**Kick-off memo: outdoor patrol robot**

Police and site security teams need a slow driverless vehicle that patrols stations and campuses, watches all round by day and night, and sends video back. Guards are short on night shifts. We plan 150 a year.

**Use**
- 6 km/h; ramps of 15 degrees; 20 km of level paving per charge.
- Turns round in a 1.5 m corridor.
- Keeps its drive with one corner on a 30 mm bump. Ground clearance at least 80 mm.
- Surveillance cameras at least 0.9 m up. A close-up view reaches any bearing within 4 s and tips 60 degrees up and down.
- Stops by itself before stairs and platform edges. A bystander can stop it from ahead or from either side.
- One person changes the battery on site with hand tools.

**Limits**
- 900 mm long, 550 mm wide, 1,350 mm high, in any position of its moving parts.
- 60 kg with battery, so that two people can lift it into a van.
- 48 V supply, 700 W at most.
- IP54, -20 to +45 °C.

**Must fit**
- Our charging docks: two sprung point contacts, 136 mm above the floor and 84 mm apart, 5 A. The robot backs on and may arrive 20 mm off centre.
- Our hand chargers, which have a GX20 plug.

**Money**
- Works cost 12,000 euros each; tooling for the whole product 40,000 euros.

**Who makes it**
We are a mid-sized builder of special vehicles with machining, fabrication, paint and electrical assembly. Foundries, moulders of plastic and rubber, extruders, forges, printing bureaus, presswork shops, gear cutters and board assemblers are all within a day's drive.

## Design

**What the ramp and a shove ask**

I size at 65 kg, or 638 N, to leave room over the 60 kg target. A 15 degree ramp takes 638 x sin 15 = 165 N, and rolling at 2 % adds 13 N. On 254 mm wheels, 178 N is 11.3 N m for each of two driven wheels.

The mast's worst load is a person pushing the head. I use 120 N, which must not tip a robot of 60 kg, or 589 N. With the head 1,127 mm up and 205 mm to either wheel, even a rigid one would tip at 589 x 205 / 1,127 = 107 N. So the head is only 1,002 mm up, which just leaves the cameras high enough, and the front wheels stand 232 mm out.

**Turning round in 1.5 m**

Car steering loses at once. With a 486 mm wheelbase and 30 degrees of lock, the turning centre lies 842 mm from the middle of the rear axle, and the circle is about 2.5 m. Two driven front wheels with plain fixed rear wheels lose too. The rear tyres scrub with 0.7 x 319 N at 486 mm, or 109 N m, while the drives at their peak of 25 N m give 394 N x 0.232 m = 91 N m. Castors turn on the spot, but they flip over when the robot reverses, just as it lines up with the dock.

So the front wheels drive and steer by their speed difference, and the rear wheels have free rollers round the rim. The farthest points, on the rear wheels, are 658 mm from the middle of the front axle: a circle of 1.32 m.

Each rear wheel has eight rollers of 60 x 44. Alone they would let the axle drop about 3.3 mm in every gap. Eight small rollers of 20 x 26 in the lugs between them cut that to about 0.3 mm, which keeps the picture steady.

**Four wheels on uneven ground**

Four wheels on a rigid frame lift one. Springs at each corner would cure that but let the mast sway. The rear wheels therefore sit on one aluminium beam that rocks on a 16 mm pin. Buffers stop it at 5 degrees, which is 466 x tan 5 = 41 mm across the track.

A side push leans the robot on this beam before a buffer takes it. Half the weight on one rear wheel then presses the buffer with 295 x 233 / 83 = 828 N. Soft rubber would let the robot lean on, so the buffers are hard polyurethane, which gives about 1.2 mm, or 0.8 degrees. At 5.8 degrees the centre of gravity, some 270 mm up, has moved 21 mm outward, and the head has risen to 1,012 mm. A steady push tips 60 kg at 589 x (232 - 21) / 1,012 = 123 N. That is only 3 N over the 120.

**Drive inside the wheels**

Geared motors in the chassis would take the room that the battery needs. At 125 rpm an outer-rotor hub motor does the job directly: 12 N m rated against 11.3. An 18 N m brake in each hub closes without power; holding on the ramp takes 165 x 0.127 / 2 = 10.5 N m.

The C45 axles are 20 mm with a 12 mm bore for the leads. A 600 N shock from below, 145 mm outside the clamp plates, gives 87 N m, or 140 MPa where the axle has its flat. The clamp bolts are M8 but are tightened to only 8 N m, because the clamp plates bridge the axles.

**A narrow spine with the battery across it**

The chassis is 2.5 mm steel, laser-cut, bent and welded, 200 mm wide between the wheels. Aluminium would be lighter, but steel is cheaper to buy and weld. At 64 kg the robot can't keep it. Its floor is 105 mm up.

The 310 mm battery could lie lengthwise, but then it would have to come out past an axle, or through the deck or the floor. Across the chassis it slides out to the left, through the 232 mm between the tyres. It holds 48 x 18 = 864 Wh. At 6 km/h, 20 km takes 3.3 h. With 150 W for electronics and brake coils and about 45 W for rolling and the drives' losses at light load, that is some 650 Wh.

**The mast stands on steel, not on the covers**

A frame of 20 mm square tube stands on the electronics deck, bolted through it to the chassis, and carries mast and lidar, so the hood bears none of their load. The shove puts 120 x 0.482 = 58 N m into the mast's foot. In an 80 x 3 aluminium tube that is 4 MPa. The tube's size comes from the cables and the connector inside it.

**All-round view and close-up**

One pan-tilt camera sees only where it points. Four fixed cameras with infrared lamps in a ring, 908 mm up, watch all round; above them a head turns a zoom and a thermal camera.

Belts would need brakes to hold the head. A single-start 50 : 1 worm with a 4.6 degree lead holds by friction. Half of the stepper's 0.12 N m, at 40 % efficiency, leaves 1.2 N m. About 1 kg of pods 20 mm off balance needs 0.2 N m, and the seals perhaps as much again. Pan runs at 60 degrees/s on two 6804 bearings, and a slip ring lets it turn without end.

**Edges, obstacles and people**

Two sensors watch the floor 740 mm ahead of the axle, in the tyres' tracks. At 1.67 m/s a 0.1 s delay uses 167 mm; stopping in the rest takes 2.4 m/s2, or 158 N. The brakes can give 283 N if the tyres grip.

Lidar and stereo camera slow the robot to 0.1 m/s near obstacles, where the rubber contact edge uses 14 of its 18 mm. A red button on the tail's left side and a palm button on the front of the mast, 805 mm up, open the same safety relay. A white dome on the mast would be less obvious, so both are red on yellow and latch, to ISO 13850.

**Processes chosen for the tooling budget**

Injection moulds for hood, nose and tail would pass 40,000 euros on their own. Hand-laid glass fibre needs little tooling but hours for each piece. Sheet ABS formed over a raised tool suits 150 a year; it asks for 2.5 degrees of draft, rounded edges and routed openings. Flat covers are laser-cut. Head housings and the lidar's pedestal are small and intricate, so they are printed in ASA. Hubs and axles are turned, and the gear case is milled from bar.

Motors, brakes, bearings, seals, tyres, cameras, lidar, computer, drive and battery are bought.

**Leads that never show**

Hub leads run through the axles, whose mouths are potted. Head leads run through slip ring and mast to one connector near the mast's top. On the deck, the harness lies between the frame's posts.

Two nickel-plated copper strips, 60 mm wide, meet the dock. They reach 30 mm to either side of each contact. Studs brazed into their backs hold them, since 20 mm off centre a contact would land on the stainless head of a screw and not on the plated copper.

**Assembly and service**

The hub drives are clamped and plugged in while the chassis is open from above. Then come deck, frame and mast, lower covers, rear wheels, lidar, hood and head. With the mast's top, palm button, collar and strobe lamps taken off and six screws undone, the hood lifts off over the mast. For the battery, one person undoes two door screws and two M6, pulls two plugs and slides out 7.5 kg.

**Check against the brief**

- Speed: met, 125 rpm gives 6 km/h.
- Ramp: torque met for short climbs, by the peak of 25 N m; the rated 12 is only 6 % above 11.3, so long climbs at +45 °C are to be tested. Grip to be tested: at a friction of 0.7 the front wheels must carry 40 % of the weight, and a climb shifts weight off them. With an even split it fails once the centre of gravity is above 160 mm, as here; the controller must therefore have the robot park tail uphill and climb tail first, at the 0.3 m/s to which its rear sensors hold it. Whether the sonars stop it for a person there is to be tested.
- Range: to be tested, above all at -20 °C.
- Corridor: met, 1.32 m.
- Uneven ground: met, 41 mm. Clearance: met, 99 mm under the beam's screws at full rock.
- Surveillance cameras: met, 908 mm at the lowest; half a turn takes 3 s; tilt is 90 degrees each way.
- All-round view, day and night: open until lenses of over 90 degrees are chosen and the reach of the 0.25 W lamps is worked out.
- Edges: to be tested; a wet floor may use up the margin. Near mapped edges the controller must slow it to 1 m/s, which needs only 51 N.
- Stop buttons: met, from ahead and from either side; the mast's is 273 mm in from each.
- Battery change: met; each spare pack is supplied with its own face plate, which saves two more screws to move the old one across.
- Size: met. 780 mm long, or 847 with the rear hatch open; 545 wide; 1,078 high with the pods tilted.
- Mass: missed. My tally is 64 kg; the steel chassis is the place to save. It must become 3 mm aluminium, 4.6 kg lighter over 0.4 m2 of sheet, with its strength worked out anew, above all at the welds, which soften it, and where the clamp bolts pull on the tray. That leaves 59.4 kg before the damper and clutches named below, so close that the first robot must be weighed.
- Power: to be tested. Even at full speed on the ramp the wheels would take 178 N x 1.67 m/s = 297 W; at 70 % efficiency and with 150 W for the electronics, that is about 575 W.
- IP54 and temperature: to be tested. Lithium cells must not be charged below 0 °C: the pack needs a heater, or the buyer must agree to charge indoors.
- Hand charger: a GX20 socket with four contacts is fitted; the plug's contacts and pin-out must be asked of the buyer. Dock: met; 20 mm off centre each contact is still 30 - 20 = 10 mm inside its strip.
- Cost: not costed, nor is the tooling, for which quotes are needed. Formed covers, a welded sheet chassis and bought drives serve it.

Weak spots that stay open: pan and tilt have no slip clutch, so 120 N on a pod at 85 mm puts 10 N m on the worm wheel. Each needs a clutch. With a flat battery, the brakes open only from a plugged-in pack; the buyer must say whether sites will keep one.

The worst: a sudden shove swings the robot onto its buffer and can tip it below the 123 N of a steady push, so that it could fall on someone. It starts to lean at some 70 N, so a sudden 120 N reaches the buffer with about 5 J, which a reserve of 3 N can't stop. The beam needs a damper; how hard a shove the robot then stands must be tested. The aluminium chassis, damper and clutches are not in the model below yet; shoves, clutches, charging in frost, all-round view, ramp, edges and mass hold up the robot's release.

design.py (build123d, millimetres) builds the pieces and their assembly, and ends with product, the parts list, where each made piece names the folder of its shop programs. Its other words: bodies: what moves as one, the first standing still; joins: how the copies of a body hold; joints: a tree, each at 0 in the pose drawn; stops: copies that meet at the end of a range; couples: gears, screws, belts and cables; rolls: how it runs on the floor; cables: drawn only; order: each copy with the way it comes from, and how far; show: about six seconds of the product at work; along: threaded on before the wire is fixed; bends: pressed aside as the other moves; yearly: how many are made in a year; spec: the ratings, loads, sizes and flows of such a product; drives: what moves each axis; tools: tool points with their payload. Part 1 of 6:

FILE: design.py
"""Four-wheeled patrol robot with a camera mast. x forward, y left, z up; the origin is on the floor under the front axle."""

import functools
import math
from typing import NamedTuple

from build123d import *


def tan(degrees):
    return math.tan(math.radians(degrees))


def polar(radius, degrees, z=0):
    return (radius * math.cos(math.radians(degrees)), radius * math.sin(math.radians(degrees)), z)


SIDES = (1, -1)  # left, right
HERE, UP, DOWN, AHEAD, BACK, LEFT, RIGHT = (0, 0, 0), (0, 0, 1), (0, 0, -1), (1, 0, 0), (-1, 0, 0), (0, 1, 0), (0, -1, 0)
PRESS_FIT, SLIDE_FIT = 0.02, 0.03  # interference and play of reamed, bored and finish-turned seats
LEAD_IN = 0.5  # chamfer on spigots, bores and shaft ends

# ---- Axes
WHEEL_R = 127
REAR_X = -486
FRONT_TRACK, REAR_TRACK = 464, 466
MAST_X = -150
TILT_Z = 1002
ROCK = 5  # the rear beam's swing each way

# ---- Covers
WALL = 3  # formed ABS
DRAFT = 2.5
EDGE_R, HOOD_R = 8, 10
BODY_HALF = 202
HOOD_Z, HOOD_HALF, CREASE_Z = 523, 214, 450
HOOD_FRONT_X, HOOD_RAKE = -78, 19
LIP_X, LIP_Z, LIP_RAKE = -622, 412, 25
SHOULDER_Y, SHOULDER_RAKE, SHOULDER_TAPER = 168, 32, 3.5
HOOD_EDGE = [(-612, LIP_Z, 6), (-535, 315, 20), (-400, 315, 90), (-343, 220, 8), (-15, 344, 22), (-23, 370)]  # lower edge, tail to nose
HOOD_MOUTH_HALF, HOOD_MOUTH_Z = 200, 516.5
NOSE_BACK_X, NOSE_DECK_X, NOSE_LOW = -185, -86, 142
BROW = (64, 508)
DISPLAY_RAKE, DISPLAY_FACE = 20.5, 140
VISOR_RAKE, VISOR_Z = 5, 313
NECK_X, NECK_Z = 102, 288
CHIN_X, CHIN_Z, CHIN_HALF, CHIN_RAKE = 123, 266, 104, 8  # a raised panel, with a step down each side
TAIL_X, TAIL_FRONT_X, TAIL_LOW, TAIL_TOP = -617, -325, 152, 425
TAIL_ARCH_Z = 311
WELL_Y, GUSSET_Z, GUSSET_RAKE = 119, 258, 38
FRONT_WELL, REAR_WELL = (-166, 9, 85), (-333, 17, 80)  # far wall: x at axle height, rake, radius into the ceiling
SKIRT_LOW, SKIRT_TOP, SKIRT_EAR_X = 120, 368, -333
TYRE_WAY = (134, 256)  # y and z beyond which the skirts close the front wells, so that the nose slides off past the tyres
STUB_WAY = (44, 168)  # width and top of the tail's notches over the rocking stub axles
SEAM = 0.5
COVER_SCREW_Z = 352  # under the hood's sides
NOSE_SCREW_X, SKIRT_SCREW_X, TAIL_SCREW_X = (-160, -70), (-300, -210), (-470, -360)
END_SCREW_Y, END_SCREW_Z = 80, 168
SLEEVE = (4.3, 6, 10, 0.8)  # bore, shank, flange and its thickness: the covers' screws are tightened on it and not on the ABS
COVER_HOLE, STROBE_HOLE = 7, 5  # with room for the forming's scatter
FOAM, FOAM_SEAT = 3, 2  # closed-cell gaskets and the depth of their rebates
NOSE_SEAL = (5, 370, 7)  # foam strip under the hood's front edge
CLIP_L, CLIP_PLAY, CLIP_PRONG, CLIP_Z = 40, 0.6, 4, (-13, 3, 35)  # the hood's forks: tips, root and top from the skirt's edge
GLASS = (366, 132, 3)
SCREEN, SCREEN_VIEW, SCREEN_SCREWS = (262, 104), (256, 90), (272, 84)
UNIT_POST, EAR_T = 12, 1.5  # screen and stereo camera are screwed from inside to posts that stay on the nose
WINDOW_CORNER = 5
VISOR_SLOT_Z, VISOR_GLASS = 333, (262, 24, 2)
STEREO, STEREO_VIEW, STEREO_SCREW_Y = (150, 24, 24), (140, 14), 81
CLIFF_AT, CLIFF_VIEW, CLIFF_SENSOR = (112, 3.5), (14, 16), (18, 50)  # behind the visor's ends
CLIFF_LEAN, CLIFF_TURN, CLIFF_SEAT, CLIFF_SCREW = 34, 14, -8, -22
SPEAKER_AT, SPEAKER = (64, 345), (52, 32)  # x and z, then frame and depth
GRILLE, GRILLE_PITCH = (4, 5), 6.5  # columns and rows of holes
MIC_AT, MIC_D, MIC_SCREW_R, MIC_ANGLES, MIC_RING_T = (4, -132), 44, 27, range(0, 360, 60), 1.5
MIC_GASKET = (62, 70)
AIR_AT, AIR_HOLES = (28, 148), 7
AIR_MEMBRANE_D = 24  # under the holes: it lets air to the sensor and keeps rain out
SONAR_D = 18
SONARS, SONAR_DISH, DISH_RAKE = [(88, 250), (-88, 250), (0, 272)], (23, 42, 3), 34  # y and z in the rear panel; the outer two lie in oblong dishes
HATCH, HATCH_Z = (130, 84), 204  # the thumb turn in its middle shows
HINGE, HINGE_PIN_D, HINGE_LEAVES, HATCH_SWING = (60, 2), 5, (-9.5, 15), 110  # along its lower edge: length and leaf, knuckle, the leaves' edges from the pin
HINGE_SCREW_Y, HINGE_SCREW_Z = 20, (-6, 10.5)  # from the pin
LATCH_HEAD, LATCH_WING = (13, 1.5), (12, 3, 7)
LATCH_BARREL, LATCH_SPINDLE, LATCH_CAM = (10, 8.5, 8), 6, (39, 10, 2)  # thread, flats and length; the cam's reach, width and thickness
DROP_AT, DROP_TURN, DROP_SENSOR, DROP_VIEW = (-592, 274), 25, (18, 26), 16  # in the rear arches: each watches the floor 330 behind its wheel and 90 outside its track
STOP_AT, STOP_PLATE = (-590, 337), (22.5, 40, 1)  # on the tail's left side, standing proud of the hood
STOP_D, STOP_SHANK, STOP_COLLAR, STOP_HEAD, STOP_RISE, STOP_TRAVEL = 22, 13, (29.5, 11), (30, 19), 39, 5
STOP_PANEL, STOP_NUT, STOP_DEEP, STOP_BLOCK, STOP_SCREW = 2, (29, 6), 47, (10, 38), 5.5
STROBE_X, STROBE_Y, STROBE, STROBE_CORNER = -490, 78, (92, 150, 9), 20
STROBE_LENS_H, STROBE_SCREW_Y, STROBE_LEAD_X = 12, 52, 16
STROBE_GASKET, STROBE_GASKET_W = ((-13, 28), 130), 6
BONDED_SEAL = (4.5, 7, 1)  # under M4 heads whose holes lead inside
ANTENNA_X, ANTENNA_L = -226, 62

# ---- Chassis
SHEET = 2.5  # steel, bent at a radius of one thickness
FLOOR_Z, CHASSIS_HALF, CHASSIS_TOP = 105, 100, 325
FLOOR_TOP, CHASSIS_IN = FLOOR_Z + SHEET, CHASSIS_HALF - SHEET
LEDGE_X, LEDGE, LEDGE_Y = (-590, 20), 25, 114  # the side plates' top flanges
END_H, END_FLANGE = 85, 28
SIDE_WINDOWS = [(-115, 228, 70, 150), (-445, 255, 140, 96), (-560, 255, 60, 96)]  # x, z, length, height
CROSS_Z, CROSS_L, CROSS_RIM = 165, 80, 25
SADDLE, CLAMP_PLATE, CLAMP_Y, CLAMP_BOLTS = (60, 180, 27), (60, 45, 10), 64.5, (40, 25)
BUMPER, BUMPER_Z, BUMPER_SCREW_Y = (24, 220, 28), 123, 70
BUMPER_RAIL = 6  # the 18 ahead of it are hollow rubber
DOCK_Z, DOCK_BLOCK = 136, (240, 28, 20)
DOCK_STRIP, DOCK_STRIP_Y, DOCK_STUD_PITCH, DOCK_SCREW_Y, DOCK_WINDOW = (60, 16, 2), 42, 40, 81, (140, 22)
DOCK_STUD, DOCK_STUD_SEAT = (3, 29), 1  # sunk into the strips' backs, so that nothing breaks the copper where a contact may land
DOCK_SLEEVE, DOCK_WASHER, DOCK_SPRING = (3.2, 6, DOCK_BLOCK[2]), (3.2, 9, 0.8), (3.2, 7, 0.6)  # strip, sleeve, washer and lug are clamped with no plastic between
LUG = (5.5, 0.8, 14)  # ring terminal for M3: eye, thickness and reach
HATCH_RIM, SERVICE_DEPTH = 6, 25  # the rear plate's rim behind the hatch
SERVICE = {"Power button": (6, 22), "Reset button": (6, -22), "Release switch": (41, 19), "Charge socket": (41, -19), "Isolator": (-35, 0)}  # seen from behind
BUTTONS = ("Power button", "Reset button", "Release switch")
BATTERY, BATTERY_X, BATTERY_FACE = (140, 310, 92), -247, 133  # it lies across the chassis, and slides out to the left between the wheels
BATTERY_LEAD_IN, BATTERY_HANDLE, BATTERY_HANDLE_AT = 3, (76, 34, 8), (24, 50)  # on its face, places are x from its middle and height over its foot
BATTERY_SOCKET, BATTERY_SOCKETS = (22, 16, 8), {"load": (-28, 76), "charge": (-54, 76)}
BATTERY_GAP, BATTERY_CONES = 3, [(-40, 24), (40, 24)]  # two rubber cones on the cradle's stop enter its far end
CRADLE_Z, CRADLE_PLAY, CRADLE_RIM, CRADLE_STOP, CRADLE_HEADROOM = 125, 1.5, 25, 45, 4
BATTERY_Z, CRADLE_HALF = CRADLE_Z + SHEET, BATTERY[0] / 2 + CRADLE_PLAY + SHEET
BATTERY_PLATE, CRADLE_SCREWS, BATTERY_SCREWS = (136, 60, 6), [(-45, -14), (45, -14)], [(-25, 16), (25, 16)]
DOOR_SCREWS, DOOR_GAP = [(-55, 28), (55, 28)], 2  # the left skirt's lower part is a door, which ends just under the hood's edge
DOOR_POST = BODY_HALF - WALL - BATTERY_FACE - BATTERY_PLATE[2]
SIDE_PORT, LEAD_CLIP_X, LEAD_CLIP = (-300, 264), (-355, -522.5), (15, 12, 6.4)  # grommet and clips in the left side plate: bore, stand-off and hole
TRAY_X, TRAY_RIM, TRAY_GAP = (-165, 88), 35, 22
DECK_T, DECK_X, DECK_TAB, DECK_NOTCH = 3, (-590, 20), 40, (-566, 130)  # electronics deck; its rear corners clear the stop button
DECK_TOP = CHASSIS_TOP + DECK_T
DECK_SCREW_X = (-575, 8)
PORT_D, GROMMET = 40, (32, 48)
DECK_PORTS = [(-140, -25), (-455, 0)]  # cable ways
TUBE, TUBE_WALL, TUBE_R = 20, 2, 2.5  # upper frame
FOOT_X, FOOT_L, POST_Y, RAIL_X, STROBE_BAR_L = (-60, -420), 256, 80, (-510, 30), 300
RIVET_NUT = (6, 10, 9, 1)  # M4: hole, length, head and its height
HOOD_UNDER = HOOD_Z - WALL
RAIL_TOP = HOOD_UNDER - RIVET_NUT[3] - TUBE
TRUNK_Z, TRUNK, TIE = 416, (62, 46), (4.8, 1.3)  # the harness between the posts: lowest layer, width and height; its ties
POST_L, RAIL_L = RAIL_TOP - 2 * TUBE - DECK_TOP, RAIL_X[1] - RAIL_X[0]
MAST_PLATE_X, MAST_PLATE_HALF, MAST_PLATE_T = (-216, 40), 84, 4
MAST_PLATE_TOP = RAIL_TOP + MAST_PLATE_T

# ---- Electronics: length, width, height, and the pitch of the screws
COMPUTER, COMPUTER_AT, COMPUTER_SCREWS = (140, 200, 55), (-318, 0), (158, 120)
MOUNT_D, MOUNT_H, UNIT_FOOT_T = 15, 15, 2
ROUTER, ROUTER_AT, ROUTER_SCREWS = (70, 104, 28), (-160, -133), (88, 0)
CONVERTER, CONVERTER_AT, CONVERTER_SCREWS = (90, 64, 26), (-500, 148), (108, 0)
SAFETY, SAFETY_AT, SAFETY_SCREWS = (100, 45, 70), (-320, -148), (118, 0)
AMPLIFIER, AMPLIFIER_AT, AMPLIFIER_SCREWS = (48, 70, 22), (-14, 40), (0, 84)
INERTIAL, INERTIAL_AT, INERTIAL_SCREWS = (44, 44, 18), (-14, -50), (0, 58)
FUSE, FUSE_AT, FUSE_SCREWS = (70, 60, 36), (-213, 258), (88, 0)  # outside the left side plate, over the battery and behind its door
FAN, FAN_T, FAN_AT, FAN_PITCH = 60, 25, [(-318, 157), (-254, 157)], 50  # over the battery's door, through which their filters are pulled off
FILTER_T, FILTER_TAB, FILTER_MAGNET = 6, (20, 2, 12), (5, 8, 2)  # ring magnets, which clear the fan screws' tips
SERVO, SERVO_AT, SERVO_SCREWS = (140, 97, 32), (-10, 258), (110, 70)  # on the left side plate
CONTACTOR, CONTACTOR_AT, CONTACTOR_SCREWS = (52, 42, 50), (60, 200), (38, 0)  # on the right side plate
ISOLATOR, ISOLATOR_SCREWS, ISOLATOR_KNOB, ISOLATOR_GRIP = (48, 48, 40), (38, 38), 36, 14  # behind the service panel
UNITS = {  # size, screws, fins and sockets
    "Computer": (COMPUTER, COMPUTER_SCREWS, 20, 12), "Router": (ROUTER, ROUTER_SCREWS, 0, 6), "24 V converter": (CONVERTER, CONVERTER_SCREWS, 8, 4),
    "12 V converter": (CONVERTER, CONVERTER_SCREWS, 8, 2), "Safety relay": (SAFETY, SAFETY_SCREWS, 0, 9), "Amplifier": (AMPLIFIER, AMPLIFIER_SCREWS, 8, 3),
    "Inertial sensor": (INERTIAL, INERTIAL_SCREWS, 0, 1), "Servo drive": (SERVO, SERVO_SCREWS, 10, 6), "Contactor": (CONTACTOR, CONTACTOR_SCREWS, 0, 3),
    "Isolator": (ISOLATOR, ISOLATOR_SCREWS, 0, 4), "Fuse box": (FUSE, FUSE_SCREWS, 0, 10)}
BOARD_T, STANDOFF_H, CLINCH_STANDOFF = 1.6, 6, (4.2, 10)
MAIN_BOARD, MAIN_BOARD_AT, MAIN_BOARD_SCREWS = (130, 96), (-155, 92), (120, 86)  # beside the mast's bore, clear of what drips from it
MAIN_SOCKETS = {  # round the chassis board's edge
    **{name: (15 * k - 45, -41) for k, name in enumerate(("dock", "charge socket", "battery", "head", "ring lamps", "router", "servo drive"))},
    **{name: (15 * k - 45, 41) for k, name in enumerate(("sonar 1", "sonar 2", "sonar 3", "fans", "drop sensor 1", "drop sensor 2", "air sensor"))},
    **{name: (-58, 15 * k - 30) for k, name in enumerate(("supply", "computer", "power button", "safety relay", "strobe 1"))},
    **{name: (58, 15 * k - 30) for k, name in enumerate(("lidar", "screen", "stereo camera", "amplifier", "strobe 2"))}}
SOCKET_PEG, SOCKET_PEG_D = (1.75, -4.25), 1.8  # locates the battery's Mega-Fit socket; from its middle
HEAD_SOCKETS = {name: (11 * k - 33, 17 if abs(k - 3) == 3 else 24) for k, name in enumerate(("tilt motor", "tilt angle", "pan angle", "wiper", "zoom camera",
                                        "thermal camera", "pan motor"))}
RING_PLUG = (9, 13)  # the slip ring's socket, on the head board's back
HEAD_BOARD, HEAD_BOARD_Z, HEAD_BOARD_SCREWS = (88, 60), -8, (80, 50)

# ---- Hub drive; z runs outward from the middle of the tyre
TYRE_HALF, BEAD_HALF, RIM_D, RIM_FLANGE_D = 39, 34, 142, 148
TYRE_BORE = RIM_D - 6  # stretched onto the rim
HUB_FACE, HUB_FLOOR, HUB_BORE = 37, 22, 126
WHEEL_BEARING, WHEEL_SEAL = (20, 42, 12), (20, 35, 7)  # 6004 and DIN 3760
MAGNET_Z, STATOR_D, AIR_GAP = (-20, 16), 112, 0.5
AXLE_END, AXLE_BORE, AXLE_SEAT_D, AXLE_COLLAR, AXLE_FLAT = -200, 12, 25, (30, -24, -8), 8.5
KEY, KEY_SINK, KEY_Z = (6, 6, 14), 3.5, (-34, 3)  # DIN 6885 A
CIRCLIP = (23.9, 1.3, 1.2)  # DIN 471 for 25 mm: groove, its width, and the ring's
HUB_SHIM = (20, 26, 0.5)  # loose on the axle, chosen on assembly to take up the end play
LEAD_SLOT = (10, -34, -9)  # width, from, to; its edges are rounded by hand
HUB_LEADS = {"motor": (8, (-2, 0)), "brake": (2.5, (3.4, -1.6)), "encoder": (2.5, (3.4, 1.6))}  # diameter and place in the axle's bore
POTTING_L = 15  # sealant closes the bore's mouth round the leads
BRAKE_D, BRAKE_BACK, ARMATURE_T, ARMATURE_SCREW_R = 100, -48, 5.7, 40
COVER_FLANGE, COVER_SPIGOT, COVER_END, COVER_SCREW_R = 5, 7, -69, 67
ENCODER, READER_R = (50, 76, 2), 32  # code ring and read head
HUB_RING, HUB_GROOVE = (123, 2), 2.65  # O-ring
TRIM_T, TRIM_R, TRIM_LINE, TRIM_ARM, TRIM_SCREW_R, TRIM_BOSS_R = 2, 65, 4, (26, 19), 30, 12
FRONT_TURN = 47  # where a spoke points, up from ahead

# ---- Roller wheel and its beam
ROLLERS, ROLLER_D, ROLLER_L, ROLLER_GAP = 8, 60, 44, 1.6
SMALL_D, SMALL_L, SMALL_GAP = 20, 26, 1.5  # a small roller in each lug keeps the rim round within 0.3
ROLLER_R, SMALL_R = WHEEL_R - ROLLER_D / 2, WHEEL_R - SMALL_D / 2
CORE_D, ROLLER_BEARING, PIN_L, PIN_COLLAR_D = 45, (6, 15, 5), 60, 8  # 696
SMALL_CORE, SMALL_PIN = (4.2, 12, 27.5), (4, 40)  # the nylon core runs on a dowel
ROLLER_SPACER = (6.1, 8.5, 1.5)  # takes the roller's thrust from the inner ring to the hub
HALF_T, LUG_R = 28, 123
HALF_SPIGOT, HALF_POCKET, HALF_SCREW_R = (64, 3), (35, 62, 24), 86
REAR_BEARING_Z, REAR_FLOAT = (-23, 3), 0.3  # the outer bearing floats
STUB_D, STUB_SHANK, STUB_THREAD, STUB_END, STUB_SCREW_Y = 25, 43, (17, 1), 25, 70
STUB_NUT = (28, 8.6)  # GUK 17 x 1
BEAM = (40, 186, 30)
PIVOT_D, PIVOT_HEAD, PIVOT_BUSH, PIVOT_THREAD, WASHER = 16, (22, 5), (16, 18, 17, 24, 1), 12, (13, 24, 2.5)
PIVOT_FLATS, PIVOT_SET_X = 18, -27  # flats on its head for a spanner; a set screw keeps it from turning in the clevis
CLEVIS, CLEVIS_SLOT, CLEVIS_ROOF, CLEVIS_SCREWS = (66, 40, 55), 42.2, 15, (52, 24)
BUFFER_Y, BUFFER = 83, (20, 16, 15)

# ---- Mast, camera ring and lidar
MAST_D, MAST_WALL, MAST_TOP = 80, 3, 870
SOCKET_D, SOCKET_LAND_D, SOCKET_DEPTH, SOCKET_SCREW_R, HOOD_SCREW_R = 124, 106, 12, 55, 48
MAST_LOW = HOOD_UNDER - SOCKET_DEPTH
SET_ANGLES = (45, 165, 285)
DOG, DOG_L = (3.5, 2.5), 12  # ISO 4028 M5: the points that enter the mast's holes
MAST_BUTTON, MAST_BUTTON_Z, MAST_PORT = (32, 24), 805, 18
MAST_DISC = (50, 1)  # yellow, behind the button
MAST_BUTTON_DEEP = 18
MAST_CONNECTOR, MAST_CONNECTOR_Z = (32, 36), 735  # each half, and where they meet
CONNECTOR_COLLAR = (MAST_CONNECTOR[0] - 1, MAST_D - 2 * MAST_WALL + 1, 10)  # foam, which keeps it from knocking in the tube
COLLAR_D, COLLAR_TOP_D, COLLAR_RIM, COLLAR_H = 116, 96, 11, 20
RING_D, RING_LOW, RING_Z, RING_SHOULDER, RING_TOP, RING_TOP_D = 102, 858, 875, 933, 951, 92
RING_WINDOWS, RING_WINDOW, RING_WINDOW_Z, RING_PANE_R = 8, (20, 30), 908, 48
RING_SCREW_R, RING_PANE_T, LAMP, LAMP_R = 44, 2, (16.3, 10), 47.5
RING_SEAL, RING_LIP, RING_O_RING, RING_GROOVE = (44, 55, 7), 1.5, (95, 2), (94.3, 99.7, 1.5)  # lip seal on the pan hub, and O-ring on the base
CARRIER, CARRIER_H, CARRIER_SCREWS, CAMERA_BOARD, CAMERA_SCREWS, CAMERA_POST = 35, 56, 25, 38, 28, 5
LIDAR_X, LIDAR_D, LIDAR_Z, LIDAR_H = -4, 80, 600, 62
PEDESTAL_D, PEDESTAL_Z, SEAT_D, SEAT_TOP_D = 140, 560, 120, 106
PEDESTAL_FOOT_D, PEDESTAL_SCREW_R, SEAT_SPIGOT = 84, 32, (130, 12)
LIDAR_DOWEL_R, LIDAR_LEAD_X = 30, -22
LIDAR_RING, LIDAR_GROOVE = (68, 2), (67.3, 72.7, 1.5)  # O-ring
PEDESTAL_GASKET, PEDESTAL_GAP, PEDESTAL_REBATE = (88, 106, 6), 1, 4
CAP_D, CAP_RIM, CAP_H = 106, 11, 28

# ---- Head; z from the tilt axis
HEAD_X, HEAD_HALF, HEAD_Z, HEAD_WALL, HEAD_R = (-59, 56), 50, (-48, 47), 2.5, 9
CASE_X, CASE_HALF, CASE_Z, CASE_WALL, CASE_FRONT = (-22, 28), 45, (-46, 33), 10, 6
HEAD_BEARING, WORM_BEARING, PAN_SEAL, TILT_SEAL = (20, 32, 7), (5, 16, 5), (22, 32, 5), (20, 30, 5)  # 6804 and 625
CUP_D, CUP_FLANGE, CUP_Y, CUP_SCREW_Y = 36, (42, 1.5), 33, 41.5
KEEPER_T, KEEPER_BORE, KEEPER_SCREW_R, KEEPER_TURN = 1.5, 13, 12, (60, -20)  # plates over the worms' bearings
WORM_NUT = (5, 8, 2.5)  # ISO 4035
PAN_HUB_D, PAN_HUB_LOW, PAN_BEARING_Z = 44, -67, (-61, -45)
SHAFT_BORE, SHAFT_END, SHAFT_FLAT, POD_FLAT, POD_FLAT_Y, SPINDLE_SHANK = 12.5, 64, 9.3, 8.5, 58, 30
POD_RING, POD_GROOVE, POD_BORE = (17, 2), (54, 2.65), 20.25  # an O-ring seals each pod on the shaft: the groove's start and width, and the drilled bore
SLIP_RING_L, SLIP_RING_Z, SLIP_RING_STUB = 32, -31, (7, 6, 4)  # sunk in the spindle: its leads start 17 under the tilt shaft
SPINDLE_BORE, SPINDLE_MOUTH = 10, 15.5
FORK_D, FORK_ARM, FORK_TOP, FORK_PLAY = 11, (4, 3.5), -12.5, 0.1  # turns the slip ring's rotor with the head; its arm is dressed to slide
MODULE, TEETH, HELIX, BACKLASH = 0.8, 50, 4.6, 0.12  # single-start worm, which holds without power
GEAR_W, GEAR_HUB, GEAR_NOSE = 8, (30, 8.5), (23.5, 2.5, 1)
WORM_D, WORM_THREAD, WORM_HUB = 10, 14, (12, 8)
GEAR_D = MODULE * TEETH / math.cos(math.radians(HELIX))
WORM_LEAD = math.pi * MODULE / math.cos(math.radians(HELIX))
WHEEL_LEAD = math.pi * GEAR_D / tan(HELIX)
CENTRES = (GEAR_D + WORM_D) / 2
PAN_GEAR_Z = PAN_BEARING_Z[1] + HEAD_BEARING[2] + GEAR_NOSE[1] + GEAR_HUB[1] + GEAR_W / 2
TILT_GEAR_Y = -(CUP_Y - GEAR_NOSE[2] - GEAR_W / 2)
GEAR_SCREW_Z = -(GEAR_W + GEAR_HUB[1]) / 2
WORMS = [(CENTRES, PAN_GEAR_Z), (TILT_GEAR_Y, -CENTRES)]  # y and z of the pan worm and the tilt worm
ANGLE_MAGNET, ANGLE_SENSOR, ANGLE_GAP = (23.6, 32, 2), (7, 5, 9.5), 0.5  # code rings with poles of 1.3, whose field ends within 3 of their faces
TILT_MAGNET_Y = 25
SENSOR_LIFT = ANGLE_MAGNET[2] + ANGLE_GAP + ANGLE_SENSOR[1] / 2
SENSORS_AT = [(-6, PAN_GEAR_Z + GEAR_W / 2 + SENSOR_LIFT), (TILT_MAGNET_Y + SENSOR_LIFT, 0)]  # y and z on the gear case's front wall
STEPPER, STEPPER_L, STEPPER_PITCH, STEPPER_PILOT, STEPPER_SHAFT = 35, 28, 26, 22, (5, 22)  # NEMA 14
MOTOR_PLATE_T, MOTOR_PLATE_SCREW_Z, MOTOR_DOWEL_Z, CASE_SCREW_Y = 4, (16, 28), 22, 40
MOTOR_DOWEL_BORE, MOTOR_DOWEL_SLOT = 3.02, 4  # one dowel locates the motor plate in a hole, the other clocks it in a slot of this length
HEAD_SCREW_X, HEAD_SCREW_SEAT, FLOOR_SCREW_X = (-5, 17), 44, (-12, 18)
HEAD_LIP, HEAD_SEAL = 1.2, (3.05, 5.7, 1)  # the cover's lip round the floor, and bonded seals under its screws
SLOT_GASKET_T, SLOT_GASKET_TOP = 4, 27
VENT, VENT_Z, MEMBRANE_T = (26, 3), (-22, -35), 0.3
POD_X, POD_Y, POD_Z, POD_WALL = (-48, 47), (53, 117), (-43, 42), 2.5
POD_WINDOW_D, POD_WINDOW_Z = 42, -8
POD_ROOF_T, POD_HATCH, POD_GASKET = 4, (80, 38), (88, 45)
POD_CAMERA, POD_CAMERA_X, POD_CAMERA_SCREW_X, POD_SCREW_Y = (58, 34, 38), 1, (-18, 20), 61
POD_VENT_X, POD_VENT, POD_MEMBRANE_D = -36, 4, 12  # in the floor
SHIELD_X, SHIELD_T, SHIELD_R, SHIELD_LOW, SHIELD_SCREW_X, SHIELD_SCREW_Z = (-62, 55), 2, 8, 14, (-36, 24), 26
WIPER_AT, WIPER_L, WIPER_PARK, WIPER_SWEEP = (-103, 26), 54, 8, 68
WIPER_MOTOR_L, WIPER_SQUEEZE, WIPER_SEAL, WIPER_SEAL_SEAT = 32, 0.3, (3, 10, 4), 3.5
POD_MID = sum(POD_Y) / 2


# ---- Sketches and holes

def outline(*corners, on=Plane.XY):
    """A sketch through corners (u, v). A third number rounds that corner or, if negative, chamfers it."""
    points, runs = [Vector(c[0], c[1]) for c in corners], []
    for k, corner in enumerate(corners):
        here, size = points[k], corner[2] if len(corner) > 2 else 0
        a, b = (points[k - 1] - here).normalized(), (points[(k + 1) % len(points)] - here).normalized()
        half = math.acos(a.dot(b)) / 2
        back = size / math.tan(half) if size > 0 else -size
        middle = [here + (a + b).normalized() * (size / math.sin(half) - size)] if size > 0 else []
        runs.append([here + a * back, *middle, here + b * back] if size else [here])
    edges = []
    for run, after in zip(runs, runs[1:] + runs[:1]):
        if len(run) > 1:
            edges.append(Edge.make_three_point_arc(*run) if len(run) == 3 else Edge.make_line(*run))
        if (after[0] - run[-1]).length > 1e-6:
            edges.append(Edge.make_line(run[-1], after[0]))
    face = Face(Wire(edges))
    return on * (face if face.normal_at().Z > 0 else -face)


def oblong(us, vs, radius=0, on=Plane.XY):
    """A rectangle between two pairs of limits; a single number is a size about the middle."""
    (u0, u1), (v0, v1) = (s if isinstance(s, tuple) else (-s / 2, s / 2) for s in (us, vs))
    return outline((u0, v0, radius), (u1, v0, radius), (u1, v1, radius), (u0, v1, radius), on=on)


def section(*corners):
    """Half the section of a round piece, as (diameter, z)."""
    return outline(*[(c[0] / 2, *c[1:]) for c in corners], on=Plane.XZ)


def ring(bore, outside, low, high, edge=0):
    return section((bore, low, -edge if bore else 0), (outside, low, -edge), (outside, high, -edge), (bore, high, -edge if bore else 0))


def centre_hole(mouth, bore, end, way=1):
    """The corners of a 60 degree centre in the end that faces that way along z."""
    return (mouth, end), (bore, end - way * (mouth - bore) / 2 / tan(30))


def strip(points, thickness, radius, on):
    """The section of a sheet that is bent square at each of the points on its middle line."""
    ways = [(Vector(b) - Vector(a)).normalized() for a, b in zip(points, points[1:])]
    sides = []
    for side in SIDES:
        row = []
        for k, point in enumerate(points):
            near = ways[max(k - 1, 0):k + 1]
            at = Vector(point) + sum((Vector(-w.Y, w.X) for w in near), Vector()) * (side * thickness / 2)
            row.append((at.X, at.Y, 0 if len(near) == 1 else radius + thickness * (side * near[0].cross(near[1]).Z < 0)))
        sides += row[::side]
    return outline(*sides, on=on)


def flange(start, end, height, thickness):
    """Bends a flange up along the edge of a sheet that lies on z = 0, left of the way from start to end."""
    run = Vector(end) - Vector(start)
    across = Plane(start, x_dir=(run.Y, -run.X, 0), z_dir=-run)
    extrude(strip([(-1, thickness / 2), (1.5 * thickness, thickness / 2), (1.5 * thickness, height)], thickness, thickness, across), -run.length)


def grid(pitches, x=0, y=0):
    return sorted({(x + i * pitches[0] / 2, y + k * pitches[1] / 2) for i in SIDES for k in SIDES})


def facing(at, way, x_dir=None):
    """The place at a point whose z points that way."""
    return Plane(at, x_dir=x_dir, z_dir=way).location


def minus(way):
    return tuple(-Vector(way))


def at_of(place, x=0, y=0, z=0):
    return tuple((place * Location((x, y, z))).position)


def way_of(place, way=UP):
    return tuple((place * Location(way)).position - place.position)


PITCH = {2: 0.4, 3: 0.5, 4: 0.7, 5: 0.8, 6: 1, 8: 1.25, 12: 1.75}
CLEAR = {2: 2.4, 3: 3.4, 4: 4.5, 5: 5.5, 6: 6.6, 8: 9}
SINK = {3: 6.8, 4: 9}  # for ISO 10642 heads
CLINCH = {4: (5.4, 7.9, 2), 6: (8.7, 11, 4)}  # self-clinching nuts: hole, body and its height


class Bore(NamedTuple):
    """A drilled hole; depth is that of its full diameter."""
    at: tuple
    along: tuple
    d: float
    depth: float
    thread: float = 0
    sink: float = 0
    reamed: bool = False


def tapped(at, along, size, length, through=False):
    return Bore(at, along, size, length + (2 if through else 2.5) * PITCH[size], length + 2 * PITCH[size] * through)


def clinched(at, along, size, thickness):
    return Bore(at, along, CLINCH[size][0], thickness + 1)


def holes(bores):
    """Drills, taps and countersinks the piece that is being built."""
    for d, depth, thread, sink in sorted({(b.d, b.depth, b.thread, b.sink) for b in bores}):
        core = d - PITCH[d] if thread else d
        mouth = [(sink + 1, 0.5), (d, (d - sink) / 2)] if sink else [(d, 0.5)]
        step = [(d, -thread), (core, -thread)] if 0 < thread < depth - 0.01 else []
        shape = section((0, 0.5), *mouth, *step, (core if step else d, -depth), (0, -depth - 0.3 * core))
        with Locations(*[facing(b.at, minus(b.along)) for b in bores if (b.d, b.depth, b.thread, b.sink) == (d, depth, thread, sink)]):
            add(Solid.revolve(shape, 360, Axis.Z), mode=Mode.SUBTRACT)


def pierce(points, d):
    """Round holes along z through the piece that is being built."""
    with Locations(*points):
        Hole(d / 2)


def clip(solid, point, normal, inset=0):
    """What lies behind a plane, which is set back by inset."""
    normal = Vector(normal).normalized()
    return solid.split(Plane(Vector(point) - normal * inset, z_dir=normal), keep=Keep.BOTTOM)


LOW, HIGH = (Align.CENTER, Align.CENTER, Align.MIN), (Align.CENTER, Align.CENTER, Align.MAX)


# ---- Standard parts

HEADS = {"ISO4762": {2: (3.8, 2, 1.5), 3: (5.5, 3, 2.5), 4: (7, 4, 3), 5: (8.5, 5, 4), 6: (10, 6, 5)},
         "ISO7380": {3: (5.7, 1.65, 2), 4: (7.6, 2.2, 2.5), 5: (9.5, 2.75, 3), 6: (10.5, 3.3, 4), 8: (14, 4.4, 5)},
         "ISO10642": {3: (6.72, 1.86, 2), 4: (8.96, 2.48, 2.5)},
         "ISO4026": {3: (3, 0, 1.5), 4: (4, 0, 2), 5: (5, 0, 2.5)}}  # head diameter, head height, key


@functools.cache
def make_screw(name):
    standard, size = name.split(" M")
    d, length = map(float, size.split("x"))
    head, high, key = HEADS[standard][d]
    top = {"ISO4762": [(d, 0), (head, 0), (head, high, -0.1 * high), (0, high)],
           "ISO7380": [(d, 0), (head, 0), (head, 0.15 * high), (0.8 * head, 0.62 * high), (0.5 * head, high), (0, high)],
           "ISO10642": [(d, -high), (head, 0), (0, 0)],
           "ISO4026": [(d, 0), (0, 0)]}[standard]
    with BuildPart() as screw:
        revolve(section((0, -length), (d, -length, -0.12 * d), *top), Axis.Z)
        with BuildSketch(Plane.XY.offset(top[-1][1])):
            RegularPolygon(key / 2, 6, major_radius=False)
        extrude(amount=-0.45 * d, mode=Mode.SUBTRACT)
    return screw.part


@functools.cache
def make_nut(d, flats, high, collar=0):
    with BuildPart() as nut:
        with BuildSketch():
            RegularPolygon(flats / 2, 6, major_radius=False)
        extrude(amount=high)
        revolve(section((0, 0), (1.2 * flats, 0, -0.11 * flats * (high > 0.25 * flats)), (1.2 * flats, high), (0, high)), Axis.Z, mode=Mode.INTERSECT)
        if collar:
            revolve(section((0, high), (0.94 * flats, high), (0.8 * flats, high + collar), (0, high + collar)), Axis.Z)
        Hole(d / 2)
    return nut.part


@functools.cache
def make_ring(bore, outside, high, edge=0):
    """A washer, dowel, pane or other plain round part, standing on z = 0."""
    with BuildPart() as part:
        revolve(ring(bore, outside, 0, high, edge), Axis.Z)
    return part.part


def make_inner_ring(size):
    return make_ring(size[0], round(size[0] + 0.32 * (size[1] - size[0]), 1), size[2])


def make_outer_ring(size):
    return make_ring(round(size[0] + 0.32 * (size[1] - size[0]), 1) + 0.5, size[1], size[2], 0.3)


@functools.cache
def make_seal(size):
    """Rotary shaft seal, DIN 3760: the air side on z = 0."""
    d, outside, wide = size
    with BuildPart() as seal:
        revolve(section((d + 1.5, 0), (outside, 0, -0.3), (outside, wide, -0.3), (outside - 2.6, wide), (outside - 2.6, 1.3), (d + 4, 1.3),
                        (d + 4, wide - 1), (d + 1.2, wide - 1), (d, wide - 1.8), (d, wide - 2.3)), Axis.Z)
    return seal.part


@functools.cache
def make_o_ring(bore, cord):
    with BuildPart() as o_ring:
        Torus((bore + cord) / 2, cord / 2)
    return o_ring.part


@functools.cache
def make_clinch_nut(d):
    hole, body, high = CLINCH[d]
    with BuildPart() as nut:
        revolve(section((d, -0.9), (hole, -0.9), (hole, 0), (body, 0), (body, high), (d, high)), Axis.Z)
    return nut.part


@functools.cache
def make_rivet_nut():
    """M4, with the collar that folds out behind the tube's wall."""
    hole, length, head, high = RIVET_NUT
    with BuildPart() as nut:
        revolve(section((4, -length), (hole, -length, -0.4), (hole, 0), (head, 0), (head, high), (4.7, high), (4.7, 4.5 - length), (4, 4.5 - length)), Axis.Z)
        revolve(ring(hole - 0.5, head - 1, -TUBE_WALL - 1.2, -TUBE_WALL), Axis.Z)
    return nut.part


@functools.cache
def make_lock_nut():
    """Slotted shaft nut with a nylon insert."""
    d, (outside, high) = STUB_THREAD[0], STUB_NUT
    with BuildPart() as nut:
        revolve(section((d, 0), (outside - 3, 0), (outside, 1), (outside, high - 3), (outside - 4, high - 3), (outside - 4, high, 1), (d, high)), Axis.Z)
        with PolarLocations(outside / 2, 4):
            Box(4, 4, 2 * high, mode=Mode.SUBTRACT)
    return nut.part


@functools.cache
def make_circlip():
    inner, lug, wide = CIRCLIP[0] / 2, 4.4, 3
    with BuildPart() as circlip:
        with BuildSketch():
            with Locations((0.2 * wide, 0)):
                Circle(inner + 0.8 * wide)
            add(oblong((-2 * inner, -0.6 * inner), 12.2))
            Circle(inner + lug, mode=Mode.INTERSECT)
            Circle(inner, mode=Mode.SUBTRACT)
            add(oblong((-2 * inner, 0), 4.2), mode=Mode.SUBTRACT)
        extrude(amount=CIRCLIP[2])
        pierce([(-inner - 1.8, s * 4.1) for s in SIDES], 2)
    return circlip.part


@functools.cache
def make_dog_screw():
    with BuildPart() as screw:
        add(make_screw(f"ISO4026 M5x{DOG_L - DOG[1]}"))
        revolve(section((0, DOG[1] - DOG_L), (DOG[0], DOG[1] - DOG_L), (DOG[0], -DOG_L, -0.2), (0, -DOG_L)), Axis.Z)
    return screw.part


@functools.cache
def make_sleeve():
    """Its flange lies on the cover's outer face, on z = 0."""
    bore, shank, rim, thick = SLEEVE
    with BuildPart() as sleeve:
        revolve(section((bore, -WALL), (shank, -WALL, -0.3), (shank, 0), (rim, 0), (rim, thick), (bore, thick)), Axis.Z)
    return sleeve.part


@functools.cache
def make_lug():
    eye, thick, reach = LUG
    with BuildPart() as lug:
        extrude(oblong((-eye / 2, reach), eye, eye / 2 - 0.1), thick)
        with Locations(facing((reach, 0, 2), BACK)):
            Cylinder(2, 8, align=LOW)
        pierce([HERE], 3.2)
    return lug.part


@functools.cache
def make_insert():
    with BuildPart() as insert:
        revolve(ring(3, 4, -4, 0), Axis.Z)
    return insert.part


@functools.cache
def make_standoff(d, flats, high, deep, stud=0):
    """Hexagon standoff, tapped so deep from the top, with a stud below or none."""
    with BuildPart() as standoff:
        with BuildSketch():
            RegularPolygon(flats / 2, 6, major_radius=False)
        extrude(amount=high)
        if stud:
            Cylinder(d / 2, stud, align=HIGH)
        revolve(ring(0, d, high - deep, high), Axis.Z, mode=Mode.SUBTRACT)
    return standoff.part


@functools.cache
def make_key():
    with BuildPart() as key:
        extrude(oblong(KEY[0], KEY[2], KEY[0] / 2), KEY[1])
    return key.part


@functools.cache
def make_grommet(panel):
    hole, (bore, rim) = PORT_D, GROMMET
    with BuildPart() as grommet:
        revolve(section((bore, -2, 0.5), (rim, -2, 0.8), (rim, 0), (hole, 0), (hole, panel), (rim, panel), (rim, panel + 2, 0.8), (bore, panel + 2, 0.5)), Axis.Z)
    return grommet.part


@functools.cache
def make_lead_clip():
    """A loop on a foot, which stands on z = 0; its barb snaps behind the side plate."""
    bore, stand, hole = LEAD_CLIP
    with BuildPart() as loop:
        revolve(section((0, -SHEET - 4), (hole - 2, -SHEET - 4), (hole + 1.2, -SHEET), (hole, -SHEET), (hole, 0), (12, 0), (12, 1.5), (hole, 1.5),
                        (hole, stand - bore / 2 - 0.5), (0, stand - bore / 2 - 0.5)), Axis.Z)
        with Locations(facing((0, 0, stand), AHEAD)):
            Cylinder(bore / 2 + 1.5, 8)
            Cylinder(bore / 2, 8, mode=Mode.SUBTRACT)
    return loop.part


# ---- Covers

def nose_y(x):
    return BODY_HALF - (x - NOSE_BACK_X) * tan(DRAFT)


def tail_y(x):
    return BODY_HALF - (TAIL_FRONT_X - x) * tan(DRAFT)


def nose_side(x, z, side):
    return facing((x, side * nose_y(x), z), (tan(DRAFT), side, 0), UP)


def tail_side(x, z, side):
    return facing((x, side * tail_y(x), z), (-tan(DRAFT), side, 0), UP)


def nose_deck(x, y):
    return facing((x, y, BROW[1] + (BROW[0] - x) * tan(DRAFT)), (tan(DRAFT), 0, 1), (1, 0, -tan(DRAFT)))


def rear_arch(x, z, side):
    """A place on the slanted wall of a rear wheel's arch; its -y points back and a little down."""
    y = WELL_Y + (x - TAIL_X) * tan(DRAFT + 1) + (z - GUSSET_Z) * tan(GUSSET_RAKE)
    return facing((x, side * y, z), (-tan(DRAFT + 1), side, -tan(GUSSET_RAKE)), (0, tan(GUSSET_RAKE), side)) * Rot(0, 0, -side * DROP_TURN)


CHEEK = (BROW[0] + polar(DISPLAY_FACE, DISPLAY_RAKE)[1], BROW[1] - polar(DISPLAY_FACE, DISPLAY_RAKE)[0])
VISOR_X = CHEEK[0] + (CHEEK[1] - VISOR_Z) * tan(VISOR_RAKE)
DISPLAY = facing(((BROW[0] + CHEEK[0]) / 2, 0, (BROW[1] + CHEEK[1]) / 2), (1, 0, tan(DISPLAY_RAKE)), LEFT)
VISOR = facing((CHEEK[0] + (CHEEK[1] - VISOR_SLOT_Z) * tan(VISOR_RAKE), 0, VISOR_SLOT_Z), (1, 0, tan(VISOR_RAKE)), LEFT)
STOP_SEAT = tail_side(*STOP_AT, 1)
STOP = STOP_SEAT * Pos(0, 0, STOP_PLATE[2])
HATCH_SEAT = facing((TAIL_X, 0, HATCH_Z), BACK, RIGHT)
HINGE_AXIS = HATCH_SEAT * Pos(0, (SEAM - HATCH[1]) / 2, HINGE_PIN_D / 2)
HINGE_SCREWS = [[HINGE_AXIS * Pos(s * HINGE_SCREW_Y, up, -HINGE_PIN_D / 2) for s in SIDES] for up in HINGE_SCREW_Z]  # on the tail, and on the hatch
DROP_SEATS = [rear_arch(*DROP_AT, s) for s in SIDES]
SONAR_SEATS = [facing((TAIL_X + SONAR_DISH[2] * (y != 0), y, z), BACK) for y, z in SONARS]
MIC, AIR, SPEAKER_SEAT = nose_deck(*MIC_AT), nose_deck(*AIR_AT), nose_side(*SPEAKER_AT, 1)
SIDE_SCREWS = {"nose": [nose_side(x, COVER_SCREW_Z, s) for s in SIDES for x in NOSE_SCREW_X],
               "skirt": [facing((x, s * BODY_HALF, COVER_SCREW_Z), (0, s, 0)) for s in SIDES for x in SKIRT_SCREW_X],
               "tail": [tail_side(x, COVER_SCREW_Z, s) for s in SIDES for x in TAIL_SCREW_X]}
END_SCREWS = {end: [facing((x, s * END_SCREW_Y, END_SCREW_Z), way) for s in SIDES] for end, x, way in (("nose", CHIN_X, AHEAD), ("tail", TAIL_X, BACK))}
MIC_SCREWS = [MIC * Location(polar(MIC_SCREW_R, a)) for a in MIC_ANGLES]
GLAZING_SCREWS = [DISPLAY * Location(p) for p in grid(SCREEN_SCREWS)] + [VISOR * Location((s * STEREO_SCREW_Y, 0)) for s in SIDES]
STROBE_SCREWS = [(STROBE_X, s * STROBE_Y + k * STROBE_SCREW_Y) for s in SIDES for k in SIDES]
HOOD_SCREWS = [Vector(MAST_X, 0) + Vector(polar(HOOD_SCREW_R, a)) for a in range(30, 360, 60)]


def through(place, d, sink=0):
    return Bore(at_of(place), way_of(place, DOWN), d, WALL + 1, sink=sink)


def wheel_well(way, end_x, ceiling, far, inset, wall):
    """The room round a left wheel, open toward the end of the body that lies that way; wall is a point and a normal."""
    far_x, rake, radius = far
    room = Solid.make_box(1400, 300, 500, Plane((-900, 0, 0)))
    room = clip(room, (end_x, 0, ceiling), (-way * tan(DRAFT), 0, 1), -inset)
    room = clip(room, (far_x, 0, WHEEL_R), (-way, 0, tan(rake)), -inset)
    knee = min(room.edges().filter_by(Axis.Y), key=lambda e: (e.center() - Vector(far_x, 150, ceiling)).length)
    room = clip(room.fillet(radius + inset, [knee]), *wall, -inset)
    return clip(room, (end_x, WELL_Y, GUSSET_Z), (-way * tan(DRAFT + 1), -1, tan(GUSSET_RAKE)), -inset)


def rounded(core, inset):
    """Grows a sharp core so that its outer edges come out at EDGE_R, less inset."""
    with BuildPart() as body:
        add(core)
        offset(amount=EDGE_R - inset, kind=Kind.ARC)
    return body.part.solid()


@functools.cache
def nose_body(inset):
    """The nose as a solid that runs on past its trim lines, inset from its outer face."""
    back, low = NOSE_BACK_X - 60, NOSE_LOW - 40
    with BuildPart() as block:
        with BuildSketch(Plane.XZ):
            Polygon((back, BROW[1] + (BROW[0] - back) * tan(DRAFT)), (back, low - (CHIN_X - back) * tan(DRAFT)), (CHIN_X, low), (CHIN_X, CHIN_Z), (NECK_X, NECK_Z),
                    (NECK_X, VISOR_Z - (VISOR_X - NECK_X) * tan(DRAFT)), (VISOR_X, VISOR_Z), CHEEK, BROW, align=None)
            offset(amount=-EDGE_R, kind=Kind.INTERSECTION)
        extrude(amount=BODY_HALF + 20, both=True)
    core = block.part.solid()
    for side in SIDES:
        core = clip(core, (NOSE_BACK_X, side * BODY_HALF, 0), (tan(DRAFT), side, 0), EDGE_R)
    well = wheel_well(1, VISOR_X, VISOR_Z, FRONT_WELL, EDGE_R, ((CHIN_X, WELL_Y, 0), (-tan(DRAFT), -1, 0)))
    corner = clip(Solid.make_box(80, 80, NECK_Z + 10, Plane((CHIN_X - 70, CHIN_HALF - 30, 0))), (CHIN_X, CHIN_HALF, 0), (-tan(CHIN_RAKE), -1, 0), -EDGE_R)
    corner = clip(corner, (NECK_X + 1, 0, 0), BACK, -EDGE_R)
    return rounded(core.cut(well, well.mirror(Plane.XZ), corner, corner.mirror(Plane.XZ)).clean().solid(), inset)


@functools.cache
def tail_body(inset):
    """The tail as a solid that runs on past its trim lines, inset from its outer face."""
    core = Solid.make_box(TAIL_FRONT_X + 60 - TAIL_X - EDGE_R, 500, 600, Plane((TAIL_X + EDGE_R, -250, 0)))
    core = clip(core, (TAIL_X, 0, TAIL_TOP + 30), (-tan(DRAFT), 0, 1), EDGE_R)
    core = clip(core, (TAIL_X, 0, TAIL_LOW - 30), (-tan(DRAFT), 0, -1), EDGE_R)
    for side in SIDES:
        core = clip(core, (TAIL_FRONT_X, side * BODY_HALF, 0), (-tan(DRAFT), side, 0), EDGE_R)
    well = wheel_well(-1, TAIL_X, TAIL_ARCH_Z, REAR_WELL, EDGE_R, ((TAIL_X, WELL_Y, 0), (tan(DRAFT), -1, 0)))
    wide, high, deep = SONAR_DISH
    dish = lambda grow, plane: oblong(wide + grow, high + grow, (wide + grow) / 2, on=plane)
    with BuildPart() as body:
        add(rounded(core.cut(well, well.mirror(Plane.XZ)).clean().solid(), inset))
        for y, z in SONARS[:2]:
            floor = Plane((TAIL_X + deep + inset, y, z), x_dir=RIGHT, z_dir=BACK)
            loft([dish(2 * (inset * tan(45 - DISH_RAKE / 2) + out * tan(DISH_RAKE)), floor.offset(out)) for out in (0, deep + 1)], mode=Mode.SUBTRACT)
    return body.part.solid()


HOOD_LOW = 180  # where the forming tool ends

HOOD_BACK_X = LIP_X + (HOOD_Z - CREASE_Z) * tan(LIP_RAKE)


@functools.cache
def hood_body(inset):
    """The hood as a solid that runs on below its trim line, inset from its outer face."""
    body = clip(Solid.make_box(900, 600, 420, Plane((-750, -300, HOOD_LOW))), (0, 0, HOOD_Z), UP, inset)
    body = clip(body, (LIP_X, 0, CREASE_Z), (-1, 0, tan(LIP_RAKE)), inset)
    body = clip(body, (LIP_X, 0, CREASE_Z), (-1, 0, tan(DRAFT)), inset)
    body = clip(body, (HOOD_FRONT_X, 0, HOOD_Z), (1, 0, tan(HOOD_RAKE)), inset)
    for side in SIDES:
        body = clip(body, (0, side * HOOD_HALF, CREASE_Z), (0, side, tan(DRAFT)), inset)
        body = clip(body, (HOOD_BACK_X, side * SHOULDER_Y, HOOD_Z), (-tan(SHOULDER_TAPER), side, tan(SHOULDER_RAKE)), inset)
    return body.fillet(HOOD_R - inset, [e for e in body.edges() if e.center().Z > HOOD_LOW + 1])


def hood_trim():
    """What is cut from under the hood's lower edge, seen from the side."""
    return outline((LIP_X - 20, HOOD_LOW - 10), (LIP_X - 20, LIP_Z), *HOOD_EDGE, (60, HOOD_EDGE[-1][1]), (60, HOOD_LOW - 10), on=Plane.XZ)


def hood_mouth():
    """The opening in the hood's front that the nose comes out of."""
    return oblong(2 * HOOD_MOUTH_HALF, (HOOD_LOW - 20, HOOD_MOUTH_Z), HOOD_R, on=Plane.YZ.offset(HOOD_FRONT_X - 14))


HOOD_HOLES = [*[Bore((*p, HOOD_Z), DOWN, STROBE_HOLE, WALL + 1) for p in STROBE_SCREWS], *[Bore((p.X, p.Y, HOOD_Z), DOWN, COVER_HOLE, WALL + 1) for p in HOOD_SCREWS],
              *[Bore((STROBE_X + STROBE_LEAD_X, s * STROBE_Y, HOOD_Z), DOWN, 8, WALL + 1) for s in SIDES],
              Bore((ANTENNA_X, 0, HOOD_Z), DOWN, 6.5, WALL + 1)]  # SMA bulkhead socket


def make_hood():
    with BuildPart() as hood:
        add(hood_body(0))
        add(hood_body(WALL), mode=Mode.SUBTRACT)
        extrude(hood_trim(), 2 * HOOD_HALF, both=True, mode=Mode.SUBTRACT)
        extrude(hood_mouth(), 150, mode=Mode.SUBTRACT)
        pierce([(MAST_X, 0)], MAST_D + 2)
        holes(HOOD_HOLES)
    return hood.part


NOSE_SHOULDER_Z = 486  # the sides' top edge under the hood
NOSE_HOLES = [*[through(p, COVER_HOLE) for p in SIDE_SCREWS["nose"] + END_SCREWS["nose"]],
              *[through(p, CLEAR[3]) for p in MIC_SCREWS],
              *[through(p, CLEAR[3], SINK[3]) for p in GLAZING_SCREWS],
              *[through(AIR * Location(polar(AIR_HOLES, a)), 3) for a in range(0, 360, 90)],
              *[through(SPEAKER_SEAT * Location(((k - (GRILLE[1] - 1) / 2) * GRILLE_PITCH, (i - (GRILLE[0] - 1) / 2) * GRILLE_PITCH)), 4)
                for i in range(GRILLE[0]) for k in range(GRILLE[1])]]


def nose_deck_holes():
    return [Pos(*at) * Face(Wire.make_circle(d / 2)) for at, d in (((LIDAR_X, 0), PEDESTAL_FOOT_D + 2), (MIC_AT, MIC_D + 1))]


def nose_windows():
    """The openings for screen, stereo camera and cliff sensors, seen from ahead."""
    views = [(0, DISPLAY.position.Z - 1, SCREEN_VIEW), (0, VISOR_SLOT_Z, STEREO_VIEW), *[(s * CLIFF_AT[0], VISOR_SLOT_Z + 1, CLIFF_VIEW) for s in SIDES]]
    return [oblong((y - wide / 2, y + wide / 2), (z - high / 2, z + high / 2), WINDOW_CORNER, on=Plane.YZ.offset(BROW[0])) for y, z, (wide, high) in views]


def tyre_way(side):
    """What is cut from the nose behind a front tyre, seen from that side."""
    return oblong((NOSE_BACK_X - 20, -WHEEL_R), (NOSE_LOW - 20, TYRE_WAY[1]), 9, on=Plane.XZ.offset(-side * TYRE_WAY[0]))


def make_nose():
    with BuildPart() as nose:
        add(nose_body(0))
        add(nose_body(WALL), mode=Mode.SUBTRACT)
        split(bisect_by=Plane.XY.offset(NOSE_LOW))
        split(bisect_by=Plane.YZ.offset(NOSE_BACK_X))
        extrude(oblong((NOSE_BACK_X - 5, NOSE_DECK_X), 3 * BODY_HALF, on=Plane.XY.offset(NOSE_SHOULDER_Z)), 60, mode=Mode.SUBTRACT)
        extrude([Pos(0, 0, NOSE_SHOULDER_Z) * hole for hole in nose_deck_holes()], 60, mode=Mode.SUBTRACT)
        extrude(nose_windows(), 80, mode=Mode.SUBTRACT)
        for side in SIDES:
            extrude(tyre_way(side), 80, dir=(0, side, 0), mode=Mode.SUBTRACT)
        holes(NOSE_HOLES)
    return nose.part


TAIL_HOLES = [*[through(p, COVER_HOLE) for p in SIDE_SCREWS["tail"] + END_SCREWS["tail"]],
              *[through(p, SONAR_D) for p in SONAR_SEATS],
              *[through(p * Pos(0, -1), DROP_VIEW) for p in DROP_SEATS],
              *[through(p, CLEAR[3]) for p in HINGE_SCREWS[0]],
              through(STOP_SEAT, STOP_PLATE[0])]  # IEC 60947-5-1 mounting hole, 22 mm


def hatch_outline(less=0):
    return oblong(HATCH[0] - 2 * less, HATCH[1] - 2 * less, 9 - less)


def stub_way():
    wide, top = STUB_WAY
    return oblong((REAR_X - wide / 2, REAR_X + wide / 2), (TAIL_LOW - 20, top), 12, on=Plane.XZ)


def make_tail():
    with BuildPart() as tail:
        add(tail_body(0))
        add(tail_body(WALL), mode=Mode.SUBTRACT)
        split(bisect_by=Plane.XY.offset(TAIL_LOW))
        split(bisect_by=Plane.XY.offset(TAIL_TOP), keep=Keep.BOTTOM)
        split(bisect_by=Plane.YZ.offset(TAIL_FRONT_X), keep=Keep.BOTTOM)
        extrude(HATCH_SEAT * hatch_outline(), -WALL, mode=Mode.SUBTRACT)
        extrude(stub_way(), BODY_HALF, both=True, mode=Mode.SUBTRACT)
        holes(TAIL_HOLES)
    return tail.part


def latch_barrel(play=0):
    d, flats, _ = LATCH_BARREL
    return Face(Wire.make_circle((d + play) / 2)) & oblong(flats + play, 2 * d)


def make_hatch():
    with BuildPart() as hatch:
        extrude(hatch_outline(SEAM), WALL)
        extrude(latch_barrel(0.3), WALL, mode=Mode.SUBTRACT)
        pierce([at_of(HATCH_SEAT.inverse() * p)[:2] for p in HINGE_SCREWS[1]], CLEAR[3])
    return hatch.part
